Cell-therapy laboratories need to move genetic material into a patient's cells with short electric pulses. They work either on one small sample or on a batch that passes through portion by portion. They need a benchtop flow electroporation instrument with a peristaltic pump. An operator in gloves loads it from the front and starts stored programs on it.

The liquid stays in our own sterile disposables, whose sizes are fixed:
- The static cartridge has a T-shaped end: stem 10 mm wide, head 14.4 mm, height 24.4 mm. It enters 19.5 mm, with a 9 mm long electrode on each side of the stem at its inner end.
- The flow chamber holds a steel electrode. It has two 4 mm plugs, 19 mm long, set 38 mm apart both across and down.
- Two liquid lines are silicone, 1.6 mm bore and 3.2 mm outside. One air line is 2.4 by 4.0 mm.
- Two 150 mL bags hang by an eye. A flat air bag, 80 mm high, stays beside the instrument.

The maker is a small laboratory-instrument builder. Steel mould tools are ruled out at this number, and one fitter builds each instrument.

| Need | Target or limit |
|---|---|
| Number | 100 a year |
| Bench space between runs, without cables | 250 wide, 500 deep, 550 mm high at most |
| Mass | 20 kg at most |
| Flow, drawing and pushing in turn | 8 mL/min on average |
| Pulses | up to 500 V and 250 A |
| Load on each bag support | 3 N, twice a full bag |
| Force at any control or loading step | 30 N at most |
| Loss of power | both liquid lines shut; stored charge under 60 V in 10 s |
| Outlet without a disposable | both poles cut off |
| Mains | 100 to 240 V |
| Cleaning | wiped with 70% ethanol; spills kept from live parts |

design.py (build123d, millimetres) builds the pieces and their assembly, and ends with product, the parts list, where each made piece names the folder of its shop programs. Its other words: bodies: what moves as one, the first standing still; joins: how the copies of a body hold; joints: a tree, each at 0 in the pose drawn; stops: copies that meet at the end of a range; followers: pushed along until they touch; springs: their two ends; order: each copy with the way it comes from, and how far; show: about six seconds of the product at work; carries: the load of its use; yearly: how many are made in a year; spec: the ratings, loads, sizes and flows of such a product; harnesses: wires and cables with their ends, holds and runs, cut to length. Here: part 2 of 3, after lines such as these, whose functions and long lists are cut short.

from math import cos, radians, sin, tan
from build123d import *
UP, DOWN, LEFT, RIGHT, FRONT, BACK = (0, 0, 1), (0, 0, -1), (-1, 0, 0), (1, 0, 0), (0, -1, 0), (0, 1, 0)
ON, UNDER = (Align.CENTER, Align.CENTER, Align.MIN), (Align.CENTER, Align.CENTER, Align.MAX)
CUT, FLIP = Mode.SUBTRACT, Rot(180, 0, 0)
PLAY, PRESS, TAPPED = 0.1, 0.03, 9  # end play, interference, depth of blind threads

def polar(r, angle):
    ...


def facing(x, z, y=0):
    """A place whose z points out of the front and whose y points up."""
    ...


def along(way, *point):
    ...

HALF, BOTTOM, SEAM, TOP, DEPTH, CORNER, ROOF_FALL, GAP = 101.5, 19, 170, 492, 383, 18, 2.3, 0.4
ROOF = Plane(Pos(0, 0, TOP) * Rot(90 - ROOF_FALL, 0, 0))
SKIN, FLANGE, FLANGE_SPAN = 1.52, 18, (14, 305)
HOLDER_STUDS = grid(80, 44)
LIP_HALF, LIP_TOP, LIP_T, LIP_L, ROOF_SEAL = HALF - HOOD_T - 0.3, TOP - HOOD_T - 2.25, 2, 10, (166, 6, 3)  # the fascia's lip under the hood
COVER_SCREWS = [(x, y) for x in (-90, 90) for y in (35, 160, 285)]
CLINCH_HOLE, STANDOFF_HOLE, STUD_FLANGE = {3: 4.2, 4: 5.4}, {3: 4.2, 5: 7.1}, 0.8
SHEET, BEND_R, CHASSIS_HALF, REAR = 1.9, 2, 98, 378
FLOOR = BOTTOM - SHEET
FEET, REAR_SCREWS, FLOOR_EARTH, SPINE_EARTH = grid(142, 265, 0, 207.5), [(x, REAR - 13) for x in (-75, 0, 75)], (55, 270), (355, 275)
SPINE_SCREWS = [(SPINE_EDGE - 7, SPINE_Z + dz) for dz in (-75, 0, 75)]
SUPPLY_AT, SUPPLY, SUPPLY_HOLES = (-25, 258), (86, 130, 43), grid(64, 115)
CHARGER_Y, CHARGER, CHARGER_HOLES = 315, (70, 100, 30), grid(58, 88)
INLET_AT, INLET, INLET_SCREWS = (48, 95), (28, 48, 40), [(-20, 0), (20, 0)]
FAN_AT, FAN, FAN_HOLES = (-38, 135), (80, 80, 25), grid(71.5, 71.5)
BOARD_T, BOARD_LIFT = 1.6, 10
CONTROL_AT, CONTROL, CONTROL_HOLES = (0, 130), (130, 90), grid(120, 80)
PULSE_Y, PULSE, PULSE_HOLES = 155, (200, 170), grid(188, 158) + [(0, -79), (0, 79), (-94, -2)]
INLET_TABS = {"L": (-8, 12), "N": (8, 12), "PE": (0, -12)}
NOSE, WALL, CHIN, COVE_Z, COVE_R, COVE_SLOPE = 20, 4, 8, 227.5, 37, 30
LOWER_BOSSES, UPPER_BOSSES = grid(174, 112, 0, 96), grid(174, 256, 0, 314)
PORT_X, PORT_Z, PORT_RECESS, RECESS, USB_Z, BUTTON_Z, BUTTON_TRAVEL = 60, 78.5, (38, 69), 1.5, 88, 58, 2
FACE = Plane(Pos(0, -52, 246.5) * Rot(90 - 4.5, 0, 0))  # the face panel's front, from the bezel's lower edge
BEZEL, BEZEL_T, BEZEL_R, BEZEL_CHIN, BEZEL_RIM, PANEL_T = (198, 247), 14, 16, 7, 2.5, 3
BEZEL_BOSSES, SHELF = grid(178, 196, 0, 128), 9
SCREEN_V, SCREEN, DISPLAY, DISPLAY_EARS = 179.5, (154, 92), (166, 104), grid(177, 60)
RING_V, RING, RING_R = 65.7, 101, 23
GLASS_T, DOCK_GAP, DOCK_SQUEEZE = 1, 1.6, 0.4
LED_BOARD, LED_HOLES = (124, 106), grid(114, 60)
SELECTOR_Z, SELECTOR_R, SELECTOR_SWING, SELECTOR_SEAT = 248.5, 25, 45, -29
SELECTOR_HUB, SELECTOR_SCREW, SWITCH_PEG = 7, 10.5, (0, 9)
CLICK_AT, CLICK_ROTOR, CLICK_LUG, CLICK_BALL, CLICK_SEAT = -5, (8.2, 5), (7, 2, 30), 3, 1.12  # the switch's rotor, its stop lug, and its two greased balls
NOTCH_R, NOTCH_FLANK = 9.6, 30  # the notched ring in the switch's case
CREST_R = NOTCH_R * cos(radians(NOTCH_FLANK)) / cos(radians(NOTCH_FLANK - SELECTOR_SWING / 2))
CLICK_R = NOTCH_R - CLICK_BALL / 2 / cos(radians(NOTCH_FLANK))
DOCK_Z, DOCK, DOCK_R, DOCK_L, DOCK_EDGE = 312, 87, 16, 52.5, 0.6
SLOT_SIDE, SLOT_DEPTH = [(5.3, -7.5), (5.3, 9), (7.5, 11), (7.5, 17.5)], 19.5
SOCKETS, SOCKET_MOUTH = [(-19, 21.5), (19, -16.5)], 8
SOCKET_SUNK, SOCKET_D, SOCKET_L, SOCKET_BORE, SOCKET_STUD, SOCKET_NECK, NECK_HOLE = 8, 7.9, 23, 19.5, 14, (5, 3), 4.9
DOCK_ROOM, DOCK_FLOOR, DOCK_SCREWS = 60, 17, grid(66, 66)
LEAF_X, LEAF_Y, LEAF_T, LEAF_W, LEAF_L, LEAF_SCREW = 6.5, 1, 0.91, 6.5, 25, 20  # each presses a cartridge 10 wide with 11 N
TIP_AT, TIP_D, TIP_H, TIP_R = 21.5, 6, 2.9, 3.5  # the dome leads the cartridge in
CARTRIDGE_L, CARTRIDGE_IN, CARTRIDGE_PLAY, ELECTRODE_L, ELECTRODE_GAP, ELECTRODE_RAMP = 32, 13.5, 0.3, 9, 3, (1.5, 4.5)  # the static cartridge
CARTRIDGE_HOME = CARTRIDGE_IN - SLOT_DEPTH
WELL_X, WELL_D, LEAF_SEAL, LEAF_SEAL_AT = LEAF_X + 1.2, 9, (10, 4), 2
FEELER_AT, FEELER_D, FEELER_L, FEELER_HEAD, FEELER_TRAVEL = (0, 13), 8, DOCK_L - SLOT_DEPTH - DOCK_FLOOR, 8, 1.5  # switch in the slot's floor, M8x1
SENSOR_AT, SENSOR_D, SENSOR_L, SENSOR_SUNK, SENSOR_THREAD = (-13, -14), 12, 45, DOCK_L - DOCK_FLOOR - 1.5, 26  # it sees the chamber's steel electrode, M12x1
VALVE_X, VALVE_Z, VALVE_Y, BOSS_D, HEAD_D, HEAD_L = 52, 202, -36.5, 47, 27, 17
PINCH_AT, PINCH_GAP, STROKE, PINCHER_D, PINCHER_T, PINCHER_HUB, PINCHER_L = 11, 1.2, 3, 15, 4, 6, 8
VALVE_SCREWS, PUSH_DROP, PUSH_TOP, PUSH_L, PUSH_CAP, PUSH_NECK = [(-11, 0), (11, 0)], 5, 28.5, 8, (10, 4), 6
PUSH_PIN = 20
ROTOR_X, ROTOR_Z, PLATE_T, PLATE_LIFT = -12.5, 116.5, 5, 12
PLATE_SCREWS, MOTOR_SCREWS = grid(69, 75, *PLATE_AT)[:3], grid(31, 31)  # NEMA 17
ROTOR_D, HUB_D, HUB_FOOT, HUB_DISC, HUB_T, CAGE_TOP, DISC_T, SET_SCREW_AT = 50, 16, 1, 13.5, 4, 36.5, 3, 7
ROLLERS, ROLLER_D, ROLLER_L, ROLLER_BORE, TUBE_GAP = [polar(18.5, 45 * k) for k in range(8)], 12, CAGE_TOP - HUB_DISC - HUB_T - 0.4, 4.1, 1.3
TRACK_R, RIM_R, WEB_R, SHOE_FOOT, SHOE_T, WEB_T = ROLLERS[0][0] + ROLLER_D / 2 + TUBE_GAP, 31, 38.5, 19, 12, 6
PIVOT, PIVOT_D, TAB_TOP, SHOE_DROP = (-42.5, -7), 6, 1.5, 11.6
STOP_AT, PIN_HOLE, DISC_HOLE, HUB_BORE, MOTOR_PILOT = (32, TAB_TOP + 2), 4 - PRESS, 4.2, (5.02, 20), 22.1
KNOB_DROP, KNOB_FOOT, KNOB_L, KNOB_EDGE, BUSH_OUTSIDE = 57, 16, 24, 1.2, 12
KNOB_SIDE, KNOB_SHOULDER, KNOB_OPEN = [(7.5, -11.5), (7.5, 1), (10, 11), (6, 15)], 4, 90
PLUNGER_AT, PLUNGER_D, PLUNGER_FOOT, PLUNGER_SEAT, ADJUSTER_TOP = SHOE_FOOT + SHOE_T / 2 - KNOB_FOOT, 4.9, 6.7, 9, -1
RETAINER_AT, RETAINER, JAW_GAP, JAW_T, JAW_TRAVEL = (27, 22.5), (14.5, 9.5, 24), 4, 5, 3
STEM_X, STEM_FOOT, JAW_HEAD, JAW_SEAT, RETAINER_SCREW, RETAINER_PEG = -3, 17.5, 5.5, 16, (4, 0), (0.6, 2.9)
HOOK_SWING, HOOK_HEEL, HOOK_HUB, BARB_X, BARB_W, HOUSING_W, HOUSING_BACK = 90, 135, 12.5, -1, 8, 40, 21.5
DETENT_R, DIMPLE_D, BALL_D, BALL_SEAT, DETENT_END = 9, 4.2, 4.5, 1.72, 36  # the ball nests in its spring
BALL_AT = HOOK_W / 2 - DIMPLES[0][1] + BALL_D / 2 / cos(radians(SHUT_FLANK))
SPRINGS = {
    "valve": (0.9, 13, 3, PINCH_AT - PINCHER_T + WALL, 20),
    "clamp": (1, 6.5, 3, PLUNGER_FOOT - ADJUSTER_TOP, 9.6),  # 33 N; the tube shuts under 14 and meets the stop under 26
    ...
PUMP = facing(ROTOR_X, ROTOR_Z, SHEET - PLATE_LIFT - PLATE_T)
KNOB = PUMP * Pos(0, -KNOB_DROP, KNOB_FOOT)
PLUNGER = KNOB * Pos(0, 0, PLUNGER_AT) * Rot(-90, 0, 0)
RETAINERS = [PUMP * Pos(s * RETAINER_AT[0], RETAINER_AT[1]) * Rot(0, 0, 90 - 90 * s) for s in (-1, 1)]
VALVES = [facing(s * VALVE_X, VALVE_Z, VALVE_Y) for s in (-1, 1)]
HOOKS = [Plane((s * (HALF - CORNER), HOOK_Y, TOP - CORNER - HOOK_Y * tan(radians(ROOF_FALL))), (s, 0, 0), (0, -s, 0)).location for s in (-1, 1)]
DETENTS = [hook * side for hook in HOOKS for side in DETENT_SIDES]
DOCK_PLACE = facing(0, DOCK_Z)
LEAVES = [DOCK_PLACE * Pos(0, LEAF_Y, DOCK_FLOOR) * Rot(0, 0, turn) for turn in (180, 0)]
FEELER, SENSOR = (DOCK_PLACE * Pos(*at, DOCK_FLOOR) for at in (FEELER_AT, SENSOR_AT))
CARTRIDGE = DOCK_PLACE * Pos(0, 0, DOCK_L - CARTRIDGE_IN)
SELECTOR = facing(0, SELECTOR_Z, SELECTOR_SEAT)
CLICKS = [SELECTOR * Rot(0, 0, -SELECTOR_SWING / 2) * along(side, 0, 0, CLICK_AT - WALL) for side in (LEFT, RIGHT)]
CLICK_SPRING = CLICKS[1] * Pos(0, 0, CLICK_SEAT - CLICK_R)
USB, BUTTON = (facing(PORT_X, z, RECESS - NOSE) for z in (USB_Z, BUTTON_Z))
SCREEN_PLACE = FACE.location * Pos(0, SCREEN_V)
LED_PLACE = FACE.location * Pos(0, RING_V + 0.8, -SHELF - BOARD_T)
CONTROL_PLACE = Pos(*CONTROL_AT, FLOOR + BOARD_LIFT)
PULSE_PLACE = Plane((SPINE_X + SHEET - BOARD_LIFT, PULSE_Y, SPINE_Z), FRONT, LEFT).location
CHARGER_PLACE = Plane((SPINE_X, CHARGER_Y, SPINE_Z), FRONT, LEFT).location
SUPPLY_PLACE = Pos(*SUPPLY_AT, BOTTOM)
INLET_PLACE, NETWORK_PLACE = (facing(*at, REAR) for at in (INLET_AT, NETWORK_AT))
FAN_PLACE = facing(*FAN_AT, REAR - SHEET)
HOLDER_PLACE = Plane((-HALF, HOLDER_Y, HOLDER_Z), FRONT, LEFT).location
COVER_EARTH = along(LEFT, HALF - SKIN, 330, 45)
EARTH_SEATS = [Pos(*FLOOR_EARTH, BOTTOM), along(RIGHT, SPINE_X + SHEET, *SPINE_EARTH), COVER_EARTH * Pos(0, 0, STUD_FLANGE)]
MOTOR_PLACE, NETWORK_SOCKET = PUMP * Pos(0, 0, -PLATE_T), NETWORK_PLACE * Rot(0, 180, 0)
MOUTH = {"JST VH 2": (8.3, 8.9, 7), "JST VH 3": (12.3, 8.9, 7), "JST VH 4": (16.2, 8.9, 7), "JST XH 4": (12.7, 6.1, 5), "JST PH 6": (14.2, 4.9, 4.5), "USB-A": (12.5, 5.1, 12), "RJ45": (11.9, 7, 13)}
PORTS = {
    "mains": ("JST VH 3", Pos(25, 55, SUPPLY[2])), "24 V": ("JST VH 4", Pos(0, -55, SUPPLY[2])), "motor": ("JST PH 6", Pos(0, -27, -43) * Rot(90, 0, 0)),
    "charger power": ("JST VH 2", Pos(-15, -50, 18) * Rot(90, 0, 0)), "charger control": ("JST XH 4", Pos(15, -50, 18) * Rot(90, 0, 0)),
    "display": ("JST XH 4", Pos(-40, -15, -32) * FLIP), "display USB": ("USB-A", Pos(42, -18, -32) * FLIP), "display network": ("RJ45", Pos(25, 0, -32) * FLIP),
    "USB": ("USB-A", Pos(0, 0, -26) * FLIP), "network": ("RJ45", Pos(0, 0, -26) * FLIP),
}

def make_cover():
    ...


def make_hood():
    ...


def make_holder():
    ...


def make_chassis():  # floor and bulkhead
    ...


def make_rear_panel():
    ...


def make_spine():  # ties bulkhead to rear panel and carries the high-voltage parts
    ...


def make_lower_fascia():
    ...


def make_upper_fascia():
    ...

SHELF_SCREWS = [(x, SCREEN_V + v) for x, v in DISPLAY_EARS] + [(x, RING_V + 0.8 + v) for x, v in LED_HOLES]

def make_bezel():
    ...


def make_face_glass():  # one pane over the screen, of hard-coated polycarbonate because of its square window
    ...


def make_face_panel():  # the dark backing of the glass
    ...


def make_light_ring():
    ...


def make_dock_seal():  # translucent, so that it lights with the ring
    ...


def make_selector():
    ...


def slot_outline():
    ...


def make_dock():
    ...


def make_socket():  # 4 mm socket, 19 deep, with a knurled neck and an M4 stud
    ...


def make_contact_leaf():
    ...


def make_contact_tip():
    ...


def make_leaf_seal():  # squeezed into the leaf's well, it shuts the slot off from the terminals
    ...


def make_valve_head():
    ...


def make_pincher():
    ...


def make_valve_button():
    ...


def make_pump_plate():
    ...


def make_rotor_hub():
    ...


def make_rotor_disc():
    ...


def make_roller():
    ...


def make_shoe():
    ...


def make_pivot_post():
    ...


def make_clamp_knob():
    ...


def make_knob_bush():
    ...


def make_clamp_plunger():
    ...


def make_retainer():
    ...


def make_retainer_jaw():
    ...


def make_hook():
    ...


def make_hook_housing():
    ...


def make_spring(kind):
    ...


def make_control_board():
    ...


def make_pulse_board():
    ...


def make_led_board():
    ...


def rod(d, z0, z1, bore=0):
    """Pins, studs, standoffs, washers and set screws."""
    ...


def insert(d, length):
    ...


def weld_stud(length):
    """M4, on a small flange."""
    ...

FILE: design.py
def screw(d, length, head="pan"):
    across, high = {"pan": {2.9: (5.5, 2.4), 3: (5.6, 2.4), 4: (8, 3.1), 4.8: (9.1, 3.7)}, "cap": {2: (3.8, 2), 5: (8.5, 5)},
                    "button": {4: (7.6, 2.2)}, "sunk": {3: (6.7, 0), 5: (9.3, 0)}}[head][d]
    with BuildPart() as part:
        Cylinder(d / 2, length, align=UNDER)
        if head == "sunk":
            Cone(d / 2, across / 2, (across - d) / 2, align=UNDER)
        else:
            Cylinder(across / 2, high, align=ON)
            fillet(part.edges().group_by(Axis.Z)[-1], high * (0.1 if head == "cap" else 0.8 if head == "button" else 0.5))
        with BuildSketch(Plane.XY.offset(high)):
            if head in ("cap", "button"):
                RegularPolygon(0.4 * d, 6)
            else:
                Rectangle(d, d / 5, rotation=15)
                Rectangle(d / 5, d, rotation=15)
        extrude(amount=-0.35 * d, mode=CUT)
    return part.part


def nut(d, flats, high):
    with BuildPart() as part:
        with BuildSketch():
            RegularPolygon(flats / 2, 6, major_radius=False)
            Circle(d / 2, mode=CUT)
        extrude(amount=high)
    return part.part


def clinch_nut(d):
    with BuildPart() as part:
        Cylinder(*{3: (3.15, 1.5), 4: (3.95, 2)}[d], align=ON)
        Cylinder(CLINCH_HOLE[d] / 2, 0.9, align=UNDER)
        Hole(d / 2)
    return part.part


def make_foot():
    with BuildPart() as foot:
        Cone(12.5, 10, FLOOR, align=ON)
        with Locations((0, 0, FLOOR)):
            CounterBoreHole(2.2, 5, FLOOR - 5)
    return foot.part


def mouths(*ports):
    """The room that the plugs take in a unit."""
    with BuildPart() as room:
        for plug, place in (PORTS[port] for port in ports):
            with Locations(place):
                Box(*MOUTH[plug], align=UNDER)
    return room.part


def make_module(size, holes, *ports):
    """A cased unit with M3 holes in its base."""
    with BuildPart() as module:
        Box(*size, align=ON)
        add(mouths(*ports), mode=CUT)
        with Locations(holes):
            Cylinder(1.5, 6, align=ON, mode=CUT)
    return module.part


def make_display():
    with BuildPart() as display:
        for size, depth, r, top in ((SCREEN, PANEL_T + 0.2, 1.5, GLASS_T), (DISPLAY, SHELF + 1.5, 2, PANEL_T + 0.2), ((116, 66), 32, 4, SHELF)):
            with BuildSketch(Plane.XY.offset(-top)):
                RectangleRounded(*size, r)
            extrude(amount=top - depth)
        with Locations([(*at, -SHELF) for at in DISPLAY_EARS]):
            Box(12, 10, 1.5, align=UNDER)
            Hole(1.7)
        add(mouths("display", "display USB", "display network"), mode=CUT)
    return display.part


def make_motor():
    with BuildPart() as motor:
        Box(42, 42, 48, align=UNDER)
        chamfer(motor.edges().filter_by(Axis.Z), 4)
        Cylinder(11, 2, align=ON)
        with Locations((0, -24, -43)):
            Box(16, 6, 8)
        add(mouths("motor"), mode=CUT)
        Hole(2.55, 20)
        with Locations(MOTOR_SCREWS):
            Hole(1.5, 4.5)
    return motor.part


def flatted_shaft(d, z0, z1, flat, flat_from):
    with BuildPart() as shaft:
        add(rod(d, z0, z1))
        with Locations((0, flat + d / 2, flat_from)):
            Box(d, d, z1, align=ON, mode=CUT)
    return shaft.part


def make_solenoid():
    with BuildPart() as solenoid:
        Cylinder(HEAD_D / 2, 48, align=UNDER)
        Hole(4.1, 25 + STROKE)
        with Locations(VALVE_SCREWS):
            Hole(1, 6)
    return solenoid.part


def make_armature():
    shoulder = WALL + PINCH_AT - PINCHER_L
    with BuildPart() as armature:
        for d, z0, z1 in ((8, -25, shoulder - 2), (6, 0, shoulder), (3, 0, shoulder + 4)):
            add(rod(d, z0, z1))
    return armature.part


def sector(r, angle):
    with BuildSketch() as outline:
        Circle(r)
        Polygon((0, 0), polar(2 * r, 90 - angle / 2), polar(2 * r, 90 + angle / 2), align=None, mode=Mode.INTERSECT)
    return outline.sketch


def make_rotary_switch():
    lug_r, lug_h, lug_angle = CLICK_LUG
    with BuildPart() as switch:
        Cylinder(11, 16, align=UNDER)
        Cylinder(4.5, WALL + 3, align=ON)
        Hole(3.05, 10)
        with Locations(SWITCH_PEG):
            Cylinder(1.5, 3, align=ON)
        with BuildSketch(Plane.XY.offset(CLICK_AT)):  # the notches that the balls click into
            Polygon(*[polar(CREST_R if k % 2 else NOTCH_R, (k - 1) * SELECTOR_SWING / 2) for k in range(720 // SELECTOR_SWING)], align=None)
        extrude(amount=CLICK_ROTOR[1] / 2 + PLAY, both=True, mode=CUT)
        with BuildSketch(Plane.XY.offset(CLICK_AT)):  # the lug's room ends the swing both ways
            add(sector(lug_r + PLAY, lug_angle + SELECTOR_SWING))
        extrude(amount=-CLICK_ROTOR[1] / 2 - lug_h - PLAY, mode=CUT)
    return switch.part


def make_switch_shaft():
    lug_r, lug_h, lug_angle = CLICK_LUG
    with BuildPart() as shaft:
        add(flatted_shaft(6, -WALL - 10, 13.5, 1.5, 3.5))
        with BuildSketch(Plane.XY.offset(CLICK_AT - WALL)):
            add(sector(lug_r, lug_angle))
        extrude(amount=-CLICK_ROTOR[1] / 2 - lug_h)
        with Locations((0, 0, CLICK_AT - WALL)):  # the spring and its two balls lie across the rotor
            Cylinder(*CLICK_ROTOR)
            Cylinder((CLICK_BALL + PLAY) / 2, 2 * NOTCH_R, rotation=(0, 90, 0), mode=CUT)
    return shaft.part


def make_cartridge():
    with BuildPart() as cartridge:
        with BuildSketch():
            add(slot_outline())
            offset(amount=-CARTRIDGE_PLAY)
        extrude(amount=CARTRIDGE_L)
        with Locations((0, LEAF_Y)), PolarLocations(ELECTRODE_GAP / 2, 2):
            Box(LEAF_X, LEAF_W, ELECTRODE_L, align=(Align.MIN, Align.CENTER, Align.MIN), mode=CUT)
    return cartridge.part


def make_cartridge_electrode():  # its ramp lifts the contact tip onto its flank
    inner, flank, (rise, run) = ELECTRODE_GAP / 2, SLOT_SIDE[0][0] - CARTRIDGE_PLAY, ELECTRODE_RAMP
    with BuildPart() as electrode:
        with BuildSketch(Plane.XZ):
            Polygon((inner, 0), (flank - rise, 0), (flank, run), (flank, ELECTRODE_L), (inner, ELECTRODE_L), align=None)
        extrude(amount=LEAF_W / 2, both=True)
    return electrode.part


def make_slot_switch():
    with BuildPart() as switch:
        with BuildSketch():
            RegularPolygon(5, 6, major_radius=False)
        extrude(amount=-FEELER_HEAD)
        add(rod(FEELER_D, 0, FEELER_L, 3.1))
    return switch.part


def make_chamber_sensor():
    with BuildPart() as sensor:
        add(rod(SENSOR_D, SENSOR_SUNK - SENSOR_L, SENSOR_THREAD))
        add(rod(10.5, 0, SENSOR_SUNK))
    return sensor.part


def panel_socket(port):
    """A feed-through socket with an M22 barrel."""
    mouth = MOUTH[PORTS[port][0]]
    with BuildPart() as socket:
        Cone(13.7, 10.5, 3, align=ON)
        Cylinder(11, 26, align=UNDER)
        add(mouths(port), mode=CUT)
        with Locations((0, 0, 3)):
            Box(15, 12.5, 1.5, align=UNDER, mode=CUT)
            Box(*mouth[:2], 12, align=UNDER, mode=CUT)
        with Locations((0, mouth[1] / 2 - 1.4, -9)):  # contact tongue
            Box(11, 1.8, 9, align=ON)
        with Locations((0, 4.6, 1.5)):
            Box(3, 1.4, 2, mode=CUT)
    return socket.part


def make_power_switch():
    with BuildPart() as switch:
        Cone(9.3, 8.2, 1.5, align=ON)
        Cylinder(8, 30, align=UNDER)
        Hole(6.5, 3 + BUTTON_TRAVEL)
    return switch.part


def make_inlet():
    with BuildPart() as inlet:
        with BuildSketch():
            RectangleRounded(*INLET[:2], 2)
        extrude(amount=INLET[2])
        with BuildSketch():
            RectangleRounded(50, 54, 5)
            with Locations(INLET_SCREWS):
                Circle(1.7, mode=CUT)
        extrude(amount=-3)
        with Locations((0, -11, -3)):  # IEC 60320 C14
            Box(24.5, 16.5, 17, align=ON, mode=CUT)
        with Locations((-7, -13, 2), (7, -13, 2), (0, -9, -1)):
            Box(2, 4, 16, align=ON)
        with Locations((0, 4, -3), (0, 16, -3)):  # fuse drawer and switch
            Box(20, 9, 2, align=UNDER)
        with Locations([(*at, INLET[2]) for at in INLET_TABS.values()]):
            Box(6.3, 0.8, 8, align=ON)
    return inlet.part


def make_fan():
    with BuildPart() as fan:
        with BuildSketch():
            RectangleRounded(*FAN[:2], 4)
            Circle(38, mode=CUT)
            Circle(16)
            with PolarLocations(27, 7):
                Rectangle(24, 3, rotation=15)
            with Locations(FAN_HOLES):
                Circle(1.9, mode=CUT)
        extrude(amount=FAN[2])
    return fan.part


def pattern(place, points, z=0, flip=False):
    """Places at points of a sub-assembly, z above it; flip turns them over."""
    return [place * Pos(*at, z) * (FLIP if flip else Pos()) for at in points]


if __name__ == "__main__":
    bulkhead, rear = facing(0, 0), facing(0, 0, REAR)
    selector_turn = Rot(0, 0, -SELECTOR_SWING / 2)
    assembly = Compound(children=[
        Pos() * make_chassis(),  # Chassis-1
        Pos() * make_rear_panel(),  # Rear panel-1
        Pos() * make_spine(),  # Spine-1
        Pos() * make_cover(),  # Cover-1
        Pos() * make_hood(),  # Hood-1
        Pos(0, LIP_L - 4, LIP_TOP) * Box(*ROOF_SEAL, align=ON),  # Roof seal-1
        HOLDER_PLACE * make_holder(),  # Holder-1
        *pattern(HOLDER_PLACE, HOLDER_STUDS, 0, True) * weld_stud(8),  # Holder stud
        *pattern(HOLDER_PLACE, HOLDER_STUDS, -SKIN, True) * rod(12, 0, 1.6, 4.3),  # Heavy washer
        *pattern(HOLDER_PLACE, HOLDER_STUDS, -SKIN - 1.6, True) * nut(4, 7, 3.2),  # Holder nut
        *pattern(Pos(), COVER_SCREWS, BOTTOM + SKIN) * clinch_nut(4),  # Cover nut
        *pattern(Pos(), COVER_SCREWS, FLOOR, True) * screw(4, 8),  # Cover screw
        *pattern(Pos(), FEET, FLOOR, True) * make_foot(),  # Foot
        *pattern(Pos(), FEET, BOTTOM) * clinch_nut(4),  # Foot nut
        *pattern(Pos(), FEET, FLOOR - 5, True) * screw(4, 10),  # Foot screw
        *pattern(Pos(), REAR_SCREWS, BOTTOM + SHEET) * clinch_nut(4),  # Rear nut
        *pattern(Pos(), REAR_SCREWS, FLOOR, True) * screw(4, 8),  # Rear screw
        *pattern(bulkhead, SPINE_SCREWS, 0, True) * rod(4, 0, 10),  # Spine stud
        *pattern(bulkhead, SPINE_SCREWS, -2 * SHEET, True) * nut(4, 7, 3.2),  # Spine nut
        *pattern(rear, SPINE_SCREWS, 2 * SHEET) * clinch_nut(4),  # Spine clinch nut
        *pattern(rear, SPINE_SCREWS, 0, True) * screw(4, 8),  # Spine screw
        *[at * Pos(0, 0, -SHEET) for at in EARTH_SEATS[:2]] * rod(4, 0, 12),  # Earth stud
        COVER_EARTH * weld_stud(12),  # Cover earth stud-1
        *[at * Pos(0, 0, z) for z in (0, 4.8) for at in EARTH_SEATS] * nut(4, 7, 3.2),  # Earth nut
        *EARTH_SEATS * rod(8, 4, 4.8, 4.3),  # Earth lock washer

        Pos() * make_lower_fascia(),  # Lower fascia-1
        Pos() * make_upper_fascia(),  # Upper fascia-1
        *pattern(bulkhead, LOWER_BOSSES + UPPER_BOSSES, 0, True) * insert(4, 8),  # Fascia insert
        *pattern(bulkhead, LOWER_BOSSES + UPPER_BOSSES, -SHEET, True) * screw(4, 8),  # Fascia screw
        USB * panel_socket("USB"),  # USB socket-1
        USB * Pos(0, 0, RECESS - WALL) * FLIP * nut(22, 26, 4),  # Socket nut-1
        BUTTON * make_power_switch(),  # Power switch-1
        BUTTON * rod(13, -3 - BUTTON_TRAVEL, 1.4, 9.6),  # Power lamp-1
        BUTTON * rod(9.4, -3, 1.5),  # Power button-1
        BUTTON * Pos(0, 0, RECESS - WALL) * FLIP * nut(16, 19, 3),  # Power switch nut-1
        FACE.location * make_bezel(),  # Bezel-1
        *pattern(FACE.location, BEZEL_BOSSES, -BEZEL_T, True) * insert(4, 8),  # Bezel insert
        *pattern(FACE.location, BEZEL_BOSSES, -BEZEL_T - WALL, True) * screw(4, 10),  # Bezel screw
        *pattern(FACE.location, SHELF_SCREWS, -SHELF, True) * insert(3, 4),  # Shelf insert
        FACE.location * Pos(0, 0, -GLASS_T) * make_face_panel(),  # Face panel-1
        FACE.location * make_face_glass(),  # Face glass-1
        FACE.location * Pos(0, RING_V) * make_light_ring(),  # Light ring-1
        FACE.location * Pos(0, RING_V) * make_dock_seal(),  # Dock seal-1
        SCREEN_PLACE * make_display(),  # Display-1
        *pattern(SCREEN_PLACE, DISPLAY_EARS, -SHELF - 1.5, True) * screw(3, 5),  # Display screw
        LED_PLACE * make_led_board(),  # LED board-1
        *pattern(LED_PLACE, LED_HOLES, 0, True) * screw(3, 5),  # LED board screw
        SELECTOR * Pos(0, 0, -WALL) * make_rotary_switch(),  # Rotary switch-1
        SELECTOR * selector_turn * make_switch_shaft(),  # Switch shaft-1
        *[at * Pos(0, 0, CLICK_R) for at in CLICKS] * Sphere(CLICK_BALL / 2),  # Switch ball
        CLICK_SPRING * make_spring("switch"),  # Switch spring-1
        SELECTOR * nut(9, 12, 2),  # Rotary switch nut-1
        SELECTOR * selector_turn * make_selector(),  # Selector-1
        SELECTOR * selector_turn * along(BACK, 0, 6.5, SELECTOR_SCREW) * rod(3, -5, 0),  # Selector set screw-1
        SELECTOR * selector_turn * along(BACK, 0, SELECTOR_HUB, SELECTOR_SCREW) * insert(3, 4),  # Selector insert-1

        DOCK_PLACE * make_dock(),  # Dock-1
        *pattern(DOCK_PLACE, DOCK_SCREWS, 0, True) * insert(4, 8),  # Dock insert
        *pattern(DOCK_PLACE, DOCK_SCREWS, -SHEET, True) * screw(4, 8),  # Dock screw
        *pattern(DOCK_PLACE, SOCKETS, DOCK_L - SOCKET_SUNK) * make_socket(),  # Plug socket
        *(pattern(DOCK_PLACE, SOCKETS, DOCK_FLOOR, True) + pattern(DOCK_PLACE, SOCKETS, DOCK_FLOOR - 4, True)) * nut(4, 7, 3.2),  # Terminal nut
        *LEAVES * make_contact_leaf(),  # Contact leaf
        *[at * along(LEFT, LEAF_X, 0, TIP_AT) for at in LEAVES] * make_contact_tip(),  # Contact tip
        *[at * Pos(LEAF_SCREW, 0) * FLIP for at in LEAVES] * insert(3, 6),  # Leaf insert
        *[at * Pos(LEAF_SCREW, 0, -LEAF_T) * FLIP for at in LEAVES] * screw(3, 6),  # Leaf screw
        *[at * Pos(WELL_X, 0, LEAF_SEAL_AT) for at in LEAVES] * make_leaf_seal(),  # Leaf seal
        FEELER * make_slot_switch(),  # Slot switch-1
        FEELER * rod(3, FEELER_TRAVEL, FEELER_L + FEELER_TRAVEL),  # Slot feeler-1
        SENSOR * make_chamber_sensor(),  # Chamber sensor-1
        CARTRIDGE * make_cartridge(),  # Static cartridge-1
        *[CARTRIDGE * Pos(0, LEAF_Y) * Rot(0, 0, turn) for turn in (180, 0)] * make_cartridge_electrode(),  # Cartridge electrode

        *VALVES * make_valve_head(),  # Valve head
        *[at * Pos(0, 0, -WALL) for at in VALVES] * make_solenoid(),  # Solenoid
        *[at * Pos(0, 0, -WALL) for at in VALVES] * make_armature(),  # Armature
        *[at * Pos(0, 0, -WALL) for at in VALVES] * make_spring("valve"),  # Valve spring
        *[at * Pos(0, 0, PINCH_AT) for at in VALVES] * make_pincher(),  # Pincher
        *[at * Pos(0, -PUSH_DROP, PINCH_AT - PINCHER_T) for at in VALVES] * rod(3, 0, PUSH_PIN),  # Push pin
        *[at * Pos(0, -PUSH_DROP, PUSH_TOP) for at in VALVES] * make_valve_button(),  # Valve button
        *[at for valve in VALVES for at in pattern(valve, VALVE_SCREWS, 2)] * screw(2, 10, "cap"),  # Valve screw

        PUMP * make_pump_plate(),  # Pump plate-1
        *pattern(PUMP, PLATE_SCREWS, -PLATE_T - PLATE_LIFT) * rod(STANDOFF_HOLE[5], 0, PLATE_LIFT, 5),  # Pump standoff
        *pattern(PUMP, PLATE_SCREWS, -0.15) * screw(5, 12, "sunk"),  # Pump screw
        MOTOR_PLACE * make_motor(),  # Motor-1
        MOTOR_PLACE * flatted_shaft(5, -20, 24, 2, 6),  # Motor shaft-1
        *pattern(PUMP, MOTOR_SCREWS, -0.1) * screw(3, 8, "sunk"),  # Motor screw
        PUMP * make_rotor_hub(),  # Rotor hub-1
        PUMP * along(BACK, 0, 8, SET_SCREW_AT) * rod(4, -6, 0),  # Rotor set screw-1
        *pattern(PUMP, ROLLERS, HUB_DISC) * rod(4, 0, 26),  # Roller pin
        *pattern(PUMP, ROLLERS, (HUB_DISC + HUB_T + CAGE_TOP) / 2) * make_roller(),  # Roller
        PUMP * Pos(0, 0, CAGE_TOP) * make_rotor_disc(),  # Rotor disc-1
        PUMP * Pos(0, 0, CAGE_TOP + DISC_T) * screw(5, 10, "cap"),  # Rotor screw-1
        PUMP * Pos(0, 0, SHOE_FOOT) * make_shoe(),  # Shoe-1
        PUMP * Pos(*PIVOT) * make_pivot_post(),  # Pivot post-1
        PUMP * Pos(*PIVOT, -PLATE_T) * FLIP * screw(4, 12),  # Post screw-1
        PUMP * Pos(*PIVOT, SHOE_FOOT + SHOE_T + PLAY) * screw(4, 8, "button"),  # Pivot screw-1
        PUMP * Pos(*STOP_AT, -PLATE_T) * rod(4, 0, 28),  # Stop pin-1
        PUMP * Pos(0, -KNOB_DROP) * make_knob_bush(),  # Knob bush-1
        KNOB * make_clamp_knob(),  # Clamp knob-1

        PUMP * Pos(0, -KNOB_DROP, -PLATE_T - PLAY) * FLIP * rod(12, 0, 1.6, 4.3),  # Heavy washer-5
        PUMP * Pos(0, -KNOB_DROP, -PLATE_T - PLAY - 1.6) * FLIP * screw(4, 8),  # Knob screw-1
        PLUNGER * Pos(0, 0, PLUNGER_FOOT) * make_clamp_plunger(),  # Clamp plunger-1
        PLUNGER * Pos(0, 0, ADJUSTER_TOP) * make_spring("clamp"),  # Clamp spring-1
        PLUNGER * Pos(0, 0, ADJUSTER_TOP - 6) * FLIP * rod(8, -6, 0),  # Adjuster-1
        *RETAINERS * make_retainer(),  # Retainer
        *RETAINERS * make_retainer_jaw(),  # Retainer jaw
        *[at * Pos(STEM_X, 0, JAW_HEAD) for at in RETAINERS] * make_spring("jaw"),  # Jaw spring
        *[at * Pos(STEM_X, 0, JAW_HEAD) * FLIP for at in RETAINERS] * screw(2.9, 22),  # Jaw screw
        *[at * Pos(*RETAINER_SCREW, -PLATE_T) * FLIP for at in RETAINERS] * screw(2.9, 13),  # Retainer screw

        *HOOKS * make_hook(),  # Hook
        *HOOKS * make_hook_housing(),  # Hook housing
        *[at * Pos(0, 0, -HOUSING_W / 2) for at in HOOKS] * rod(4, 0, HOUSING_W),  # Hook pin
        *[at * Pos(0, 0, BALL_AT) for at in DETENTS] * Sphere(BALL_D / 2),  # Detent ball
        *[at * Pos(0, 0, BALL_AT + BALL_SEAT) for at in DETENTS] * make_spring("detent"),  # Detent spring
        *[at * Pos(0, 0, DETENT_END) for at in DETENTS] * rod(6, -6, 0),  # Detent screw
        *[at * Pos(0, 0, DETENT_END) for at in DETENTS] * insert(6, 8),  # Detent insert

        SUPPLY_PLACE * make_module(SUPPLY, SUPPLY_HOLES, "mains", "24 V"),  # Power supply-1
        *pattern(SUPPLY_PLACE, SUPPLY_HOLES, -SHEET, True) * screw(3, 6),  # Supply screw
        CHARGER_PLACE * make_module(CHARGER, CHARGER_HOLES, "charger power", "charger control"),  # Charger-1
        *pattern(CHARGER_PLACE, CHARGER_HOLES, -SHEET, True) * screw(3, 6),  # Charger screw
        CONTROL_PLACE * make_control_board(),  # Control board-1
        *pattern(CONTROL_PLACE, CONTROL_HOLES, -BOARD_LIFT) * rod(STANDOFF_HOLE[3], 0, BOARD_LIFT, 3),  # Control standoff
        *pattern(CONTROL_PLACE, CONTROL_HOLES, BOARD_T) * screw(3, 6),  # Control board screw
        PULSE_PLACE * make_pulse_board(),  # Pulse board-1
        *pattern(PULSE_PLACE, PULSE_HOLES, -BOARD_LIFT) * rod(STANDOFF_HOLE[3], 0, BOARD_LIFT, 3),  # Pulse standoff
        *pattern(PULSE_PLACE, PULSE_HOLES, BOARD_T) * screw(3, 6),  # Pulse board screw
        INLET_PLACE * make_inlet(),  # Mains inlet-1
        *pattern(INLET_PLACE, INLET_SCREWS, SHEET) * clinch_nut(3),  # Inlet nut
        *pattern(INLET_PLACE, INLET_SCREWS, -3, True) * screw(3, 8),  # Inlet screw
        FAN_PLACE * make_fan(),  # Fan-1
        *pattern(FAN_PLACE, FAN_HOLES, -SHEET, True) * screw(4.8, 13),  # Fan screw
        NETWORK_SOCKET * panel_socket("network"),  # Network socket-1
        NETWORK_PLACE * Pos(0, 0, SHEET) * nut(22, 26, 4),  # Socket nut-2
    ])


# ---------------------------------------------------------------- product
def every(name, last, first=1):
    return [f"{name}-{k}" for k in range(first, last + 1)]


def point(place, *at):
    return [round(v, 3) for v in (place * Pos(*at)).position]


def way(place, *to):
    return [round(v, 4) for v in (place * Pos(*to)).position - place.position]


def put(copies, source=None, travel=20):
    return {"put": [copies] if isinstance(copies, str) else copies, **({"from": source, "travel": travel} if source else {})}


def group(name, steps, source, travel):
    return [{"group": name, "steps": steps}, put("@" + name, source, travel)]


def joined(copies, to, how):
    return [[copy, to, how] for copy in copies]


def joint(name, kind, place, span=None, on="frame", **more):
    """A hinge about, or a slide along, the z of place."""
    return {"name": name, "type": kind, "on": on, "moves": name, "at": point(place, 0, 0, 0), "axis": way(place, 0, 0, 1), **({"range": span} if span else {}), **more}


def stops(name, *ends):
    return [{"joint": name, "at": at, "between": [a, b]} for at, a, b in ends]


def spring(copy, kind, place, first, second):
    return {"copy": copy, "from": [first, point(place, 0, 0, 0)], "to": [second, point(place, 0, 0, SPRINGS[kind][3])]}


def thread(d, pitch, z0, z1, male=False, at=(0, 0)):
    return {"male": male, "d": d, "pitch": pitch, "from": [*at, z0], "to": [*at, z1]}


GREY, WHITE, BLACK, ANODISED = "#3a3a3d paint", "#f0eef0 paint", "#1c1c1e plastic", "#222224 anodised aluminium"
ALUMINIUM, STEEL, STAINLESS, RESIN = "aluminium 6061-T6", "steel DC01", "stainless steel 303", "cast polyurethane"
MADE = {
    "Chassis": (STEEL, "zinc steel"), "Rear panel": (STEEL, "zinc steel"), "Spine": (STEEL, "zinc steel"), "Cover": (STEEL, GREY), "Holder": (STEEL, GREY),
    "Hood": (RESIN, WHITE), "Face glass": ("PC", "clear"), "Hook": (ALUMINIUM, WHITE), "Hook housing": ("PA12", "white plastic"),
    "Lower fascia": (RESIN, "#262628 paint"), "Upper fascia": (RESIN, WHITE), "Bezel": (RESIN, "#0f62b0 paint"),
    "Face panel": ("PC", BLACK), "Light ring": ("PC", "#5558e8 plastic"), "Selector": ("PA12", BLACK),
    "Dock": ("acetal (POM)", BLACK), "Plug socket": ("brass C360", "gold"), "Contact leaf": ("phosphor bronze", "gold"), "Contact tip": ("brass C360", "gold"),
    "Valve head": ("PA12", BLACK), "Pincher": (STAINLESS, "stainless steel"), "Valve button": ("acetal (POM)", BLACK),
    "Pump plate": (ALUMINIUM, ANODISED), "Rotor hub": (ALUMINIUM, ANODISED), "Rotor disc": (ALUMINIUM, ANODISED), "Roller": ("acetal (POM)", "white plastic"),
    "Shoe": (ALUMINIUM, ANODISED), "Pivot post": ("stainless steel 17-4PH", "blackened steel"), "Clamp knob": (ALUMINIUM, ANODISED), "Knob bush": (STAINLESS, "blackened steel"),
    "Clamp plunger": ("acetal (POM)", BLACK), "Retainer": ("PA12", BLACK), "Retainer jaw": ("PA12", BLACK),
    **{name + " spring": ("stainless steel 304", "stainless steel") for name in ("Valve", "Clamp", "Jaw", "Detent")},
    **{name + " board": ("FR4", "green plastic") for name in ("Control", "Pulse", "LED")},
    "Dock seal": ("rubber PU", "#5558e8 plastic"), "Leaf seal": ("silicone", "black rubber"),
}
STANDARD = {
    "ISO7045 M4x8": ["Cover screw", "Rear screw", "Spine screw", "Fascia screw", "Dock screw", "Knob screw"], "ISO7045 M4x10": ["Foot screw", "Bezel screw"],
    "ISO7045 M4x12": ["Post screw"], "ISO7045 M3x5": ["Display screw", "LED board screw"], "ISO7045 M3x8": ["Inlet screw"],
    "ISO7045 M3x6": ["Leaf screw", "Supply screw", "Charger screw", "Control board screw", "Pulse board screw"],
    "ISO4762 M2x10": ["Valve screw"], "ISO4762 M5x10": ["Rotor screw"], "ISO7380 M4x8": ["Pivot screw"], "ISO10642 M3x8": ["Motor screw"],
    "TAPPING 2.9x13": ["Retainer screw"], "TAPPING 2.9x22": ["Jaw screw"], "TAPPING 4.8x13": ["Fan screw"], "BALL 4.5": ["Detent ball"],
    "ISO4026 M3x5": ["Selector set screw"], "ISO4026 M4x6": ["Rotor set screw"], "ISO4026 M6x6": ["Detent screw"], "ISO4026 M8x6": ["Adjuster"],
    "ISO4032 M4": ["Holder nut", "Spine nut", "Earth nut", "Terminal nut"],
    "CLINCH M4": ["Cover nut", "Foot nut", "Rear nut", "Spine clinch nut"], "CLINCH M3": ["Inlet nut"],
    "STUD M4x10": ["Spine stud"], "STUD M4x12": ["Earth stud"],
    "STANDOFF M3x10": ["Control standoff", "Pulse standoff"], "STANDOFF M5x12": ["Pump standoff"],
    "INSERT M4x8": ["Fascia insert", "Bezel insert", "Dock insert"], "INSERT M3x4": ["Shelf insert", "Selector insert"], "INSERT M3x6": ["Leaf insert"], "INSERT M6x8": ["Detent insert"],
    "ISO2338 4x26": ["Roller pin"], "ISO2338 4x40": ["Hook pin"], "ISO2338 3x20": ["Push pin"],
}
MOTOR, SOLENOID = "stepper motor NEMA 17, 24 V 1.2 A 0.45 N m", "tubular pull solenoid 24 V 14 W at 50% duty, 18 N at 3 mm, with 80 C thermal cut-out"
ROTARY = f"rotary switch, 2 positions at 45 degrees, 120 N mm, ball detent with spring 2.55 N/mm, free length {SPRINGS['switch'][-1]}"
PUSH = "momentary push switch 16 mm with blue LED ring, 24 V"
PRESENCE = "sealed plunger switch M8x1, plastic, IP67, normally open, 0.5 N, 24 V 0.5 A"
DISPOSABLE = "disposable static cartridge with two gold-plated electrodes"
UNITS = {  # name: what is bought, finish, material, grams, threads
    "Display": ("7 inch touch display with panel computer, 24 V 10 W", "#f6f6fa plastic", "glass", 480, []),
    "Power supply": ("enclosed power supply 100-240 V to 24 V 200 W", "aluminium", "aluminium", 520, [thread(3, 0.5, 0, 6, at=at) for at in SUPPLY_HOLES]),
    "Charger": ("isolated capacitor charging module, 24 V to 600 V, 60 W", "aluminium", "aluminium", 380, [thread(3, 0.5, 0, 6, at=at) for at in CHARGER_HOLES]),
    "Mains inlet": ("IEC C14 inlet with filter, switch and two fuses T4A 5x20, 250 V", BLACK, "PA6", 90, []),
    "Fan": ("fan 80x25, 24 V 2 W", BLACK, "PBT", 80, []),
    "Motor": (MOTOR, "blackened steel", "steel", 330, [thread(3, 0.5, 0, -4.5, at=at) for at in MOTOR_SCREWS]), "Motor shaft": (MOTOR, "steel", "steel", 7, []),
    "Solenoid": (SOLENOID, "zinc steel", "steel", 150, [thread(2, 0.4, 0, -6, at=at) for at in VALVE_SCREWS]),
    "Armature": (SOLENOID, "steel", "steel", 13, [thread(3, 0.5, WALL + PINCH_AT - PINCHER_L, WALL + PINCH_AT - PINCHER_L + 4, True)]),
    "Rotary switch": (ROTARY, BLACK, "PA6", 15, [thread(9, 0.75, 0, WALL + 3, True)]), "Switch shaft": (ROTARY, "steel", "steel", 12, []),
    "Switch ball": (ROTARY, "chrome", "steel", 0.1, []), "Switch spring": (ROTARY, "steel", "spring steel", 0.2, []),
    "Static cartridge": (DISPOSABLE, "clear", "PC", 10, []), "Cartridge electrode": (DISPOSABLE, "gold", "steel", 1.4, []),
    "Slot switch": (PRESENCE, BLACK, "PBT", 3, [thread(FEELER_D, 1, 0, FEELER_L, True)]), "Slot feeler": (PRESENCE, BLACK, "PBT", 0.2, []),
    "Chamber sensor": ("inductive proximity switch M12x1, plastic barrel, range 8 mm, PNP normally open, 24 V 200 mA", BLACK, "PBT", 15, [thread(SENSOR_D, 1, SENSOR_SUNK - SENSOR_L, SENSOR_THREAD, True)]),
    "Power switch": (PUSH, "stainless steel", "stainless steel", 18, [thread(16, 1, 0, -14, True)]),
    "Power lamp": (PUSH, "#2f6bff plastic", "PC", 1, []), "Power button": (PUSH, "stainless steel", "stainless steel", 2, []),
    "USB socket": ("USB-A feed-through panel socket, M22", BLACK, "PA6", 15, [thread(22, 1, 0, -14, True)]),
    "Network socket": ("RJ45 feed-through panel socket, M22", BLACK, "PA6", 15, [thread(22, 1, 0, -14, True)]),
    "Socket nut": ("panel nut M22x1", BLACK, "PA6", 2, [thread(22, 1, 0, 4)]),
    "Power switch nut": ("panel nut M16x1", "steel", "steel", 3, [thread(16, 1, 0, 3)]),
    "Rotary switch nut": ("panel nut M9x0.75", "steel", "steel", 1, [thread(9, 0.75, 0, 2)]),
    "Pump screw": ("countersunk screw M5x12 with cross recess, ISO 7046", "blackened steel", "stainless steel", 2, [thread(5, 0.8, -2.2, -12, True)]),
    "Cover earth stud": ("weld stud M4x12, ISO 13918 PT", "steel", "mild steel S235", 1.2, [thread(4, 0.7, 1.5, 12, True)]),
    "Holder stud": ("weld stud M4x8, ISO 13918 PT", "steel", "mild steel S235", 0.9, [thread(4, 0.7, 1.5, 8, True)]),
    "Heavy washer": ("heavy washer M4, DIN 7349", "zinc steel", "steel", 1.2, []), "Earth lock washer": ("toothed lock washer M4, DIN 6797", "zinc steel", "steel", 0.2, []),
    "Stop pin": ("hardened dowel pin 4 m6 x 28, ISO 8734", "steel", "steel", 2.8, []),
    "Foot": ("rubber foot 25 x 17 with steel washer", "black rubber", "rubber", 9, []), "Roof seal": ("closed-cell EPDM foam tape 6 x 3, self-adhesive", "black rubber", "foam", 0.4, []),
}
pieces = {name: {"folder": name.lower().replace(" ", "_"), "material": material, "finish": finish} for name, (material, finish) in MADE.items()}
pieces |= {name: {"bought": size} for size, names in STANDARD.items() for name in names}
pieces |= {name: {"bought": what, "finish": finish, "material": material, "grams": grams, "threads": threads} for name, (what, finish, material, grams, threads) in UNITS.items()}
pieces["Contact leaf"]["flexible"] = True
pieces["Static cartridge"]["prop"] = pieces["Cartridge electrode"]["prop"] = True
pieces["Plug socket"]["threads"] = [thread(4, 0.7, -SOCKET_L - SOCKET_NECK[1] - 1.2, -SOCKET_L - SOCKET_STUD, True)]
for name in ("Rotor screw", "Pivot screw", "Roller pin", "Push pin"):
    pieces[name]["finish"] = "stainless steel"

bodies = {
    "frame": ["Chassis-1"], "rotor": ["Rotor hub-1", "Motor shaft-1", "Rotor set screw-1", "Rotor disc-1", "Rotor screw-1", *every("Roller pin", 8)],
    "shoe": ["Shoe-1"], "clamp": ["Clamp knob-1", "Heavy washer-5", "Knob screw-1", "Adjuster-1", "Clamp spring-1"], "plunger": ["Clamp plunger-1"],
    "selector": ["Selector-1", "Switch shaft-1", "Selector insert-1", "Selector set screw-1", "Switch spring-1"], "power": ["Power button-1"], "feeler": ["Slot feeler-1"],
    "cartridge": ["Static cartridge-1", *every("Cartridge electrode", 2)], **{f"click {k}": [f"Switch ball-{k}"] for k in (1, 2)},
    **{f"roller {k}": [f"Roller-{k}"] for k in range(1, 9)},
}
joints = [
    joint("rotor", "hinge", PUMP), joint("clamp", "hinge", KNOB * FLIP, holds_by=["Clamp plunger-1", "Shoe-1"]), joint("plunger", "slide", PLUNGER, [-0.5, 0.3], "clamp"),
    joint("shoe", "hinge", PUMP * Pos(*PIVOT, SHOE_FOOT + SHOE_T / 2) * FLIP, [0, SHOE_DROP], after={"clamp": KNOB_OPEN}, holds_by=["Clamp plunger-1", "Shoe-1"]),
    joint("selector", "hinge", SELECTOR, [0, SELECTOR_SWING], holds_by=["Switch ball-1", "Rotary switch-1"]), joint("power", "slide", BUTTON * FLIP, [0, BUTTON_TRAVEL]),
    joint("feeler", "slide", FEELER * FLIP, [0, FEELER_TRAVEL]), joint("cartridge", "slide", CARTRIDGE, [CARTRIDGE_HOME, CARTRIDGE_IN], loose=True),
    *[joint(f"click {k}", "slide", at * Pos(0, 0, CLICK_R), [-1.1, 0.1], "selector") for k, at in enumerate(CLICKS, 1)],
    *[joint(f"roller {k}", "hinge", PUMP * Pos(*at, SHOE_FOOT + SHOE_T / 2), on="rotor") for k, at in enumerate(ROLLERS, 1)],
]
end_stops = stops("shoe", (0, "Shoe-1", "Stop pin-1"), (SHOE_DROP, "Shoe-1", "Clamp knob-1")) + stops("plunger", (0.3, "Clamp plunger-1", "Clamp knob-1"))
end_stops += stops("selector", *[(at, "Switch shaft-1", "Rotary switch-1") for at in (0, SELECTOR_SWING)]) + stops("cartridge", (CARTRIDGE_HOME, "Static cartridge-1", "Dock-1"))
followers = [
    {"joint": "plunger", "between": ["Clamp plunger-1", "Shoe-1"], "toward": 1}, {"joint": "feeler", "between": ["Slot feeler-1", "Static cartridge-1"], "toward": -1},
    *[{"joint": f"click {k}", "between": [f"Switch ball-{k}", "Rotary switch-1"], "toward": 1} for k in (1, 2)],
]
springs = [spring("Clamp spring-1", "clamp", PLUNGER * Pos(0, 0, ADJUSTER_TOP), "clamp", "plunger"), spring("Switch spring-1", "switch", CLICK_SPRING, "click 1", "click 2")]
for k, leaf in enumerate(LEAVES, 1):
    bodies[f"leaf {k}"] = [f"Contact leaf-{k}", f"Contact tip-{k}"]
    joints.append(joint(f"leaf {k}", "hinge", leaf * along(BACK, LEAF_X + LEAF_T / 2, 0, -LEAF_T / 2), [0, 4], flexes=f"Contact leaf-{k}"))
    followers.append({"joint": f"leaf {k}", "between": [f"Contact tip-{k}", f"Cartridge electrode-{k}"], "toward": -1})
    springs.append({"copy": f"Contact leaf-{k}", "from": ["frame", point(leaf, WELL_X + WELL_D / 2, 0, 0)], "to": [f"leaf {k}", point(leaf, LEAF_X, 0, TIP_AT)]})
# The screws of rotor, pivot, knob, adjuster, detents and valves have threadlocker, and the threads in the dock sealant
# Hood, hook housings, glass and ring are bonded with an unbroken bead of elastic adhesive
joins = [
    *joined(every("Foot nut", 4) + every("Spine stud", 3) + every("Pump standoff", 3) + every("Control standoff", 4) + ["Earth stud-1"], "Chassis-1", "press"),
    *joined(every("Rear nut", 3) + every("Inlet nut", 2), "Rear panel-1", "press"), *joined(every("Spine clinch nut", 3) + every("Pulse standoff", 7) + ["Earth stud-2"], "Spine-1", "press"),
    *joined(every("Cover nut", 6), "Cover-1", "press"),
    ["Cover earth stud-1", "Cover-1", "weld"], *joined(every("Holder stud", 4), "Holder-1", "weld"),  # capacitor-discharge studs, which leave no mark outside
    *joined(["Cover-1", *every("Hook housing", 2)], "Hood-1", "glue"), *joined(["Face panel-1", "Light ring-1"], "Bezel-1", "glue"),
    ["Face glass-1", "Face panel-1", "glue"], ["Dock seal-1", "Light ring-1", "glue"], ["Roof seal-1", "Upper fascia-1", "glue"],
    *joined(every("Fascia insert", 4), "Lower fascia-1", "overmould"), *joined(every("Fascia insert", 8, 5), "Upper fascia-1", "overmould"),
    *joined(every("Bezel insert", 4) + every("Shelf insert", 8), "Bezel-1", "overmould"), *joined(every("Dock insert", 4) + every("Leaf insert", 2) + every("Plug socket", 2), "Dock-1", "press"),
    *joined(every("Roller pin", 8), "Rotor hub-1", "press"), *joined(["Knob bush-1", "Stop pin-1"], "Pump plate-1", "press"), ["Selector insert-1", "Selector-1", "press"],
]
valve_steps, retainer_steps, hook_steps, leaf_steps = [], [], [], []
for k, (side, valve, retainer, hook) in enumerate(zip(("left", "right"), VALVES, RETAINERS, HOOKS), 1):
    bodies |= {f"{side} valve": [f"{name}-{k}" for name in ("Armature", "Pincher", "Push pin", "Valve button")], f"{side} jaw": [f"Retainer jaw-{k}", f"Jaw screw-{k}"], f"{side} hook": [f"Hook-{k}"]}
    joints += [joint(f"{side} valve", "slide", valve * FLIP, [0, STROKE]), joint(f"{side} jaw", "slide", retainer * Pos(STEM_X, 0, STEM_FOOT), [0, JAW_TRAVEL]),
               joint(f"{side} hook", "hinge", hook, [0, HOOK_SWING], holds_by=[f"Detent ball-{2 * k}", f"Hook-{k}"])]  # a ball on each side holds it
    end_stops += stops(f"{side} valve", (0, f"Pincher-{k}", f"Valve head-{k}"), (STROKE, f"Armature-{k}", f"Solenoid-{k}"))
    end_stops += stops(f"{side} jaw", (0, f"Retainer jaw-{k}", f"Retainer-{k}"), (JAW_TRAVEL, f"Jaw screw-{k}", f"Retainer-{k}"))
    end_stops += stops(f"{side} hook", (0, f"Hook-{k}", f"Hook housing-{k}"), (HOOK_SWING, f"Hook-{k}", f"Hook housing-{k}"))
    springs += [spring(f"Valve spring-{k}", "valve", valve * Pos(0, 0, -WALL), "frame", f"{side} valve"), spring(f"Jaw spring-{k}", "jaw", retainer * Pos(STEM_X, 0, JAW_HEAD), f"{side} jaw", "frame")]
    joins += [*joined([f"Pincher-{k}", f"Valve button-{k}"], f"Push pin-{k}", "press"), [f"Hook pin-{k}", f"Hook housing-{k}", "glue"], [f"Contact tip-{k}", f"Contact leaf-{k}", "solder"]]
    valve_steps += group(f"{side} valve", [put([f"Solenoid-{k}", f"Armature-{k}"]), put(f"Valve spring-{k}", FRONT), put(f"Pincher-{k}", FRONT), put(f"Push pin-{k}", FRONT)], BACK, 70)
    retainer_steps += group(f"{side} retainer", [put(f"Retainer-{k}"), put(f"Retainer jaw-{k}", FRONT), put(f"Jaw spring-{k}", BACK), put(f"Jaw screw-{k}", BACK, 35)], FRONT, 50)
    insert_steps, detent_steps = [], []
    for n in (2 * k - 1, 2 * k):
        ball, axis = DETENTS[n - 1] * Pos(0, 0, BALL_AT), way(DETENTS[n - 1], 0, 0, 1)
        bodies[f"ball {n}"] = [f"Detent ball-{n}"]
        joints.append(joint(f"ball {n}", "slide", ball, [-0.6, 0.7]))
        followers.append({"joint": f"ball {n}", "between": [f"Detent ball-{n}", f"Hook-{k}"], "toward": -1})
        springs.append(spring(f"Detent spring-{n}", "detent", ball * Pos(0, 0, BALL_SEAT), f"ball {n}", "frame"))
        joins.append([f"Detent insert-{n}", f"Hook housing-{k}", "press"])
        insert_steps.append(put(f"Detent insert-{n}", axis))
        detent_steps += [put(f"Detent {name}-{n}", axis, 30) for name in ("ball", "spring", "screw")]
    hook_steps += group(f"{side} hook", [put(f"Hook housing-{k}"), *insert_steps, put(f"Hook-{k}", way(hook, 1, 1, 0), 70), put(f"Hook pin-{k}", way(hook, 0, 0, -1), 45), *detent_steps],
                        way(hook, -1, -1, 0), 40)
    leaf_steps += group(f"{side} contact", [put(f"Contact leaf-{k}"), put(f"Leaf seal-{k}", FRONT, 30), put(f"Contact tip-{k}", way(LEAVES[k - 1], -1, 0, 0))], BACK, 50)

OUT, IN, RADIAL = way(FACE.location, 0, 0, 1), way(FACE.location, 0, 0, -1), way(SELECTOR, *polar(1, 90 - SELECTOR_SWING / 2), 0)
order = [
    put("Chassis-1"), put(every("Foot nut", 4), UP), put(every("Control standoff", 4) + ["Earth stud-1"], DOWN), put(every("Spine stud", 3), FRONT), put(every("Pump standoff", 3), BACK),
    put(every("Foot", 4), DOWN), put(every("Foot screw", 4), DOWN, 30), put("Earth nut-1", UP),
    *group("lower front", [put("Lower fascia-1"), put(every("Fascia insert", 4), BACK), put("USB socket-1", FRONT, 35), put("Socket nut-1", BACK, 30),
                           put(["Power switch-1", "Power lamp-1", "Power button-1"], FRONT, 35), put("Power switch nut-1", BACK, 35)], FRONT, 40),
    put(every("Fascia screw", 4), BACK),
    *group("pump", [
        put("Pump plate-1"), put(["Knob bush-1", "Stop pin-1", "Pivot post-1"], FRONT), put("Post screw-1", BACK), put(["Motor-1", "Motor shaft-1"], BACK, 35), put(every("Motor screw", 4), FRONT),
        *group("rotor", [put("Rotor hub-1"), put(every("Roller pin", 8), FRONT, 30), put(every("Roller", 8), FRONT, 30), put("Rotor disc-1", FRONT), put("Rotor screw-1", FRONT)], FRONT, 40),
        put("Rotor set screw-1", UP, 40),
        *group("clamp", [put("Clamp knob-1"), put("Clamp plunger-1", DOWN, 35), put("Clamp spring-1", DOWN), put("Adjuster-1", DOWN)], FRONT, 50),
        put("Heavy washer-5", BACK), put("Knob screw-1", BACK), put("Shoe-1", FRONT, 30), put("Pivot screw-1", FRONT), *retainer_steps, put(every("Retainer screw", 2), BACK)], FRONT, 80),
    put(every("Pump screw", 3), FRONT, 50),
    *group("upper front", [
        put("Upper fascia-1"), put(every("Fascia insert", 8, 5), BACK), put("Roof seal-1", UP), *valve_steps, put(every("Valve head", 2), FRONT, 35), put(every("Valve screw", 4), FRONT, 35), put(every("Valve button", 2), FRONT),
        put(["Rotary switch-1", "Switch shaft-1", "Switch spring-1", *every("Switch ball", 2)], BACK, 45), put("Rotary switch nut-1", FRONT),
        *group("selector", [put("Selector-1"), put("Selector insert-1", RADIAL)], FRONT, 20), put("Selector set screw-1", RADIAL, 12),
        *group("face", [put("Bezel-1"), put(every("Bezel insert", 4) + every("Shelf insert", 8), IN), put("Face panel-1", OUT), put("Light ring-1", OUT), put("Face glass-1", OUT), put("Dock seal-1", OUT),
                        put(["Display-1", "LED board-1"], IN), put(every("Display screw", 4) + every("LED board screw", 4), IN)], OUT, 50),
        put(every("Bezel screw", 4), IN, 50)], FRONT, 50),
    put(every("Fascia screw", 8, 5), BACK),
    *group("dock", [put("Dock-1"), put(every("Dock insert", 4) + every("Leaf insert", 2), BACK, 30), put(every("Plug socket", 2), FRONT, 50), put(every("Terminal nut", 2), BACK),
                    put(["Slot switch-1", "Slot feeler-1", "Chamber sensor-1"], BACK, 55), *leaf_steps], FRONT, 70),
    put(every("Dock screw", 4), BACK),
    put(["Power supply-1", "Control board-1"], UP, 40), put(every("Supply screw", 4), DOWN), put(every("Control board screw", 4), UP),
    *group("spine", [put("Spine-1"), put(every("Spine clinch nut", 3), FRONT), put(every("Pulse standoff", 7), RIGHT), put("Earth stud-2", LEFT), put("Earth nut-2", RIGHT),
                     put(["Charger-1", "Pulse board-1"], LEFT), put(every("Charger screw", 4), RIGHT), put(every("Pulse board screw", 7), LEFT)], BACK, 30),
    put(every("Spine nut", 3), BACK),
    *group("rear", [put("Rear panel-1"), put(every("Rear nut", 3), UP), put(every("Inlet nut", 2) + ["Fan-1"], FRONT, 30), put(["Mains inlet-1", "Network socket-1"], BACK, 50),
                    put(every("Inlet screw", 2) + every("Fan screw", 4), BACK), put("Socket nut-2", FRONT, 30)], BACK, 50),
    put(every("Rear screw", 3), DOWN), put(every("Spine screw", 3), BACK),
    {"put": every("Terminal nut", 4, 3) + every("Leaf screw", 2), "path": [[0, 40, 0], [-130, 0, 0]]},
    put("Earth lock washer-1", UP), put("Earth nut-4", UP), put("Earth lock washer-2", RIGHT), put("Earth nut-5", RIGHT),
    *group("cover", [
        put("Cover-1"), put("Cover earth stud-1", LEFT), put(every("Cover nut", 6), UP),
        put("Earth nut-3", LEFT), put("Earth lock washer-3", LEFT), put("Earth nut-6", LEFT),
        *group("holder", [put("Holder-1"), put(every("Holder stud", 4), RIGHT)], LEFT, 20), put(every("Heavy washer", 4), RIGHT), put(every("Holder nut", 4), RIGHT),
        *group("hood", [put("Hood-1"), *hook_steps], way(ROOF.location, 0, 0, 1), 280)], UP, 500),
    put(every("Cover screw", 6), DOWN), put(bodies["cartridge"], FRONT),
]


# ---------------------------------------------------------------- wiring
def on_board(board, ref, **more):
    return {"board": board + " board-1", "ref": ref, **more}


def end(copy, by, place, **more):
    """The wires leave along the z of place, side by side along its x."""
    return {"on": copy, "by": by, "at": point(place, 0, 0, 0), "out": way(place, 0, 0, 1), "row": way(place, 1, 0, 0), **more}


def plug(copy, unit, port):
    return end(copy, PORTS[port][0], unit * PORTS[port][1])


def ring(copy, size, at, out, axis):
    return {"on": copy, "by": f"ring M{size}", "at": at, "out": out, "row": axis}


def earth(k, out):
    return ring(f"Earth nut-{k}", 4, point(EARTH_SEATS[k - 1], 0, 0, 3.2), out, way(EARTH_SEATS[k - 1], 0, 0, 1))


def ties(copy, points, run):
    return {f"tie {k}": {"tie": copy, "at": at, "along": run} for k, at in enumerate(points, 1)}
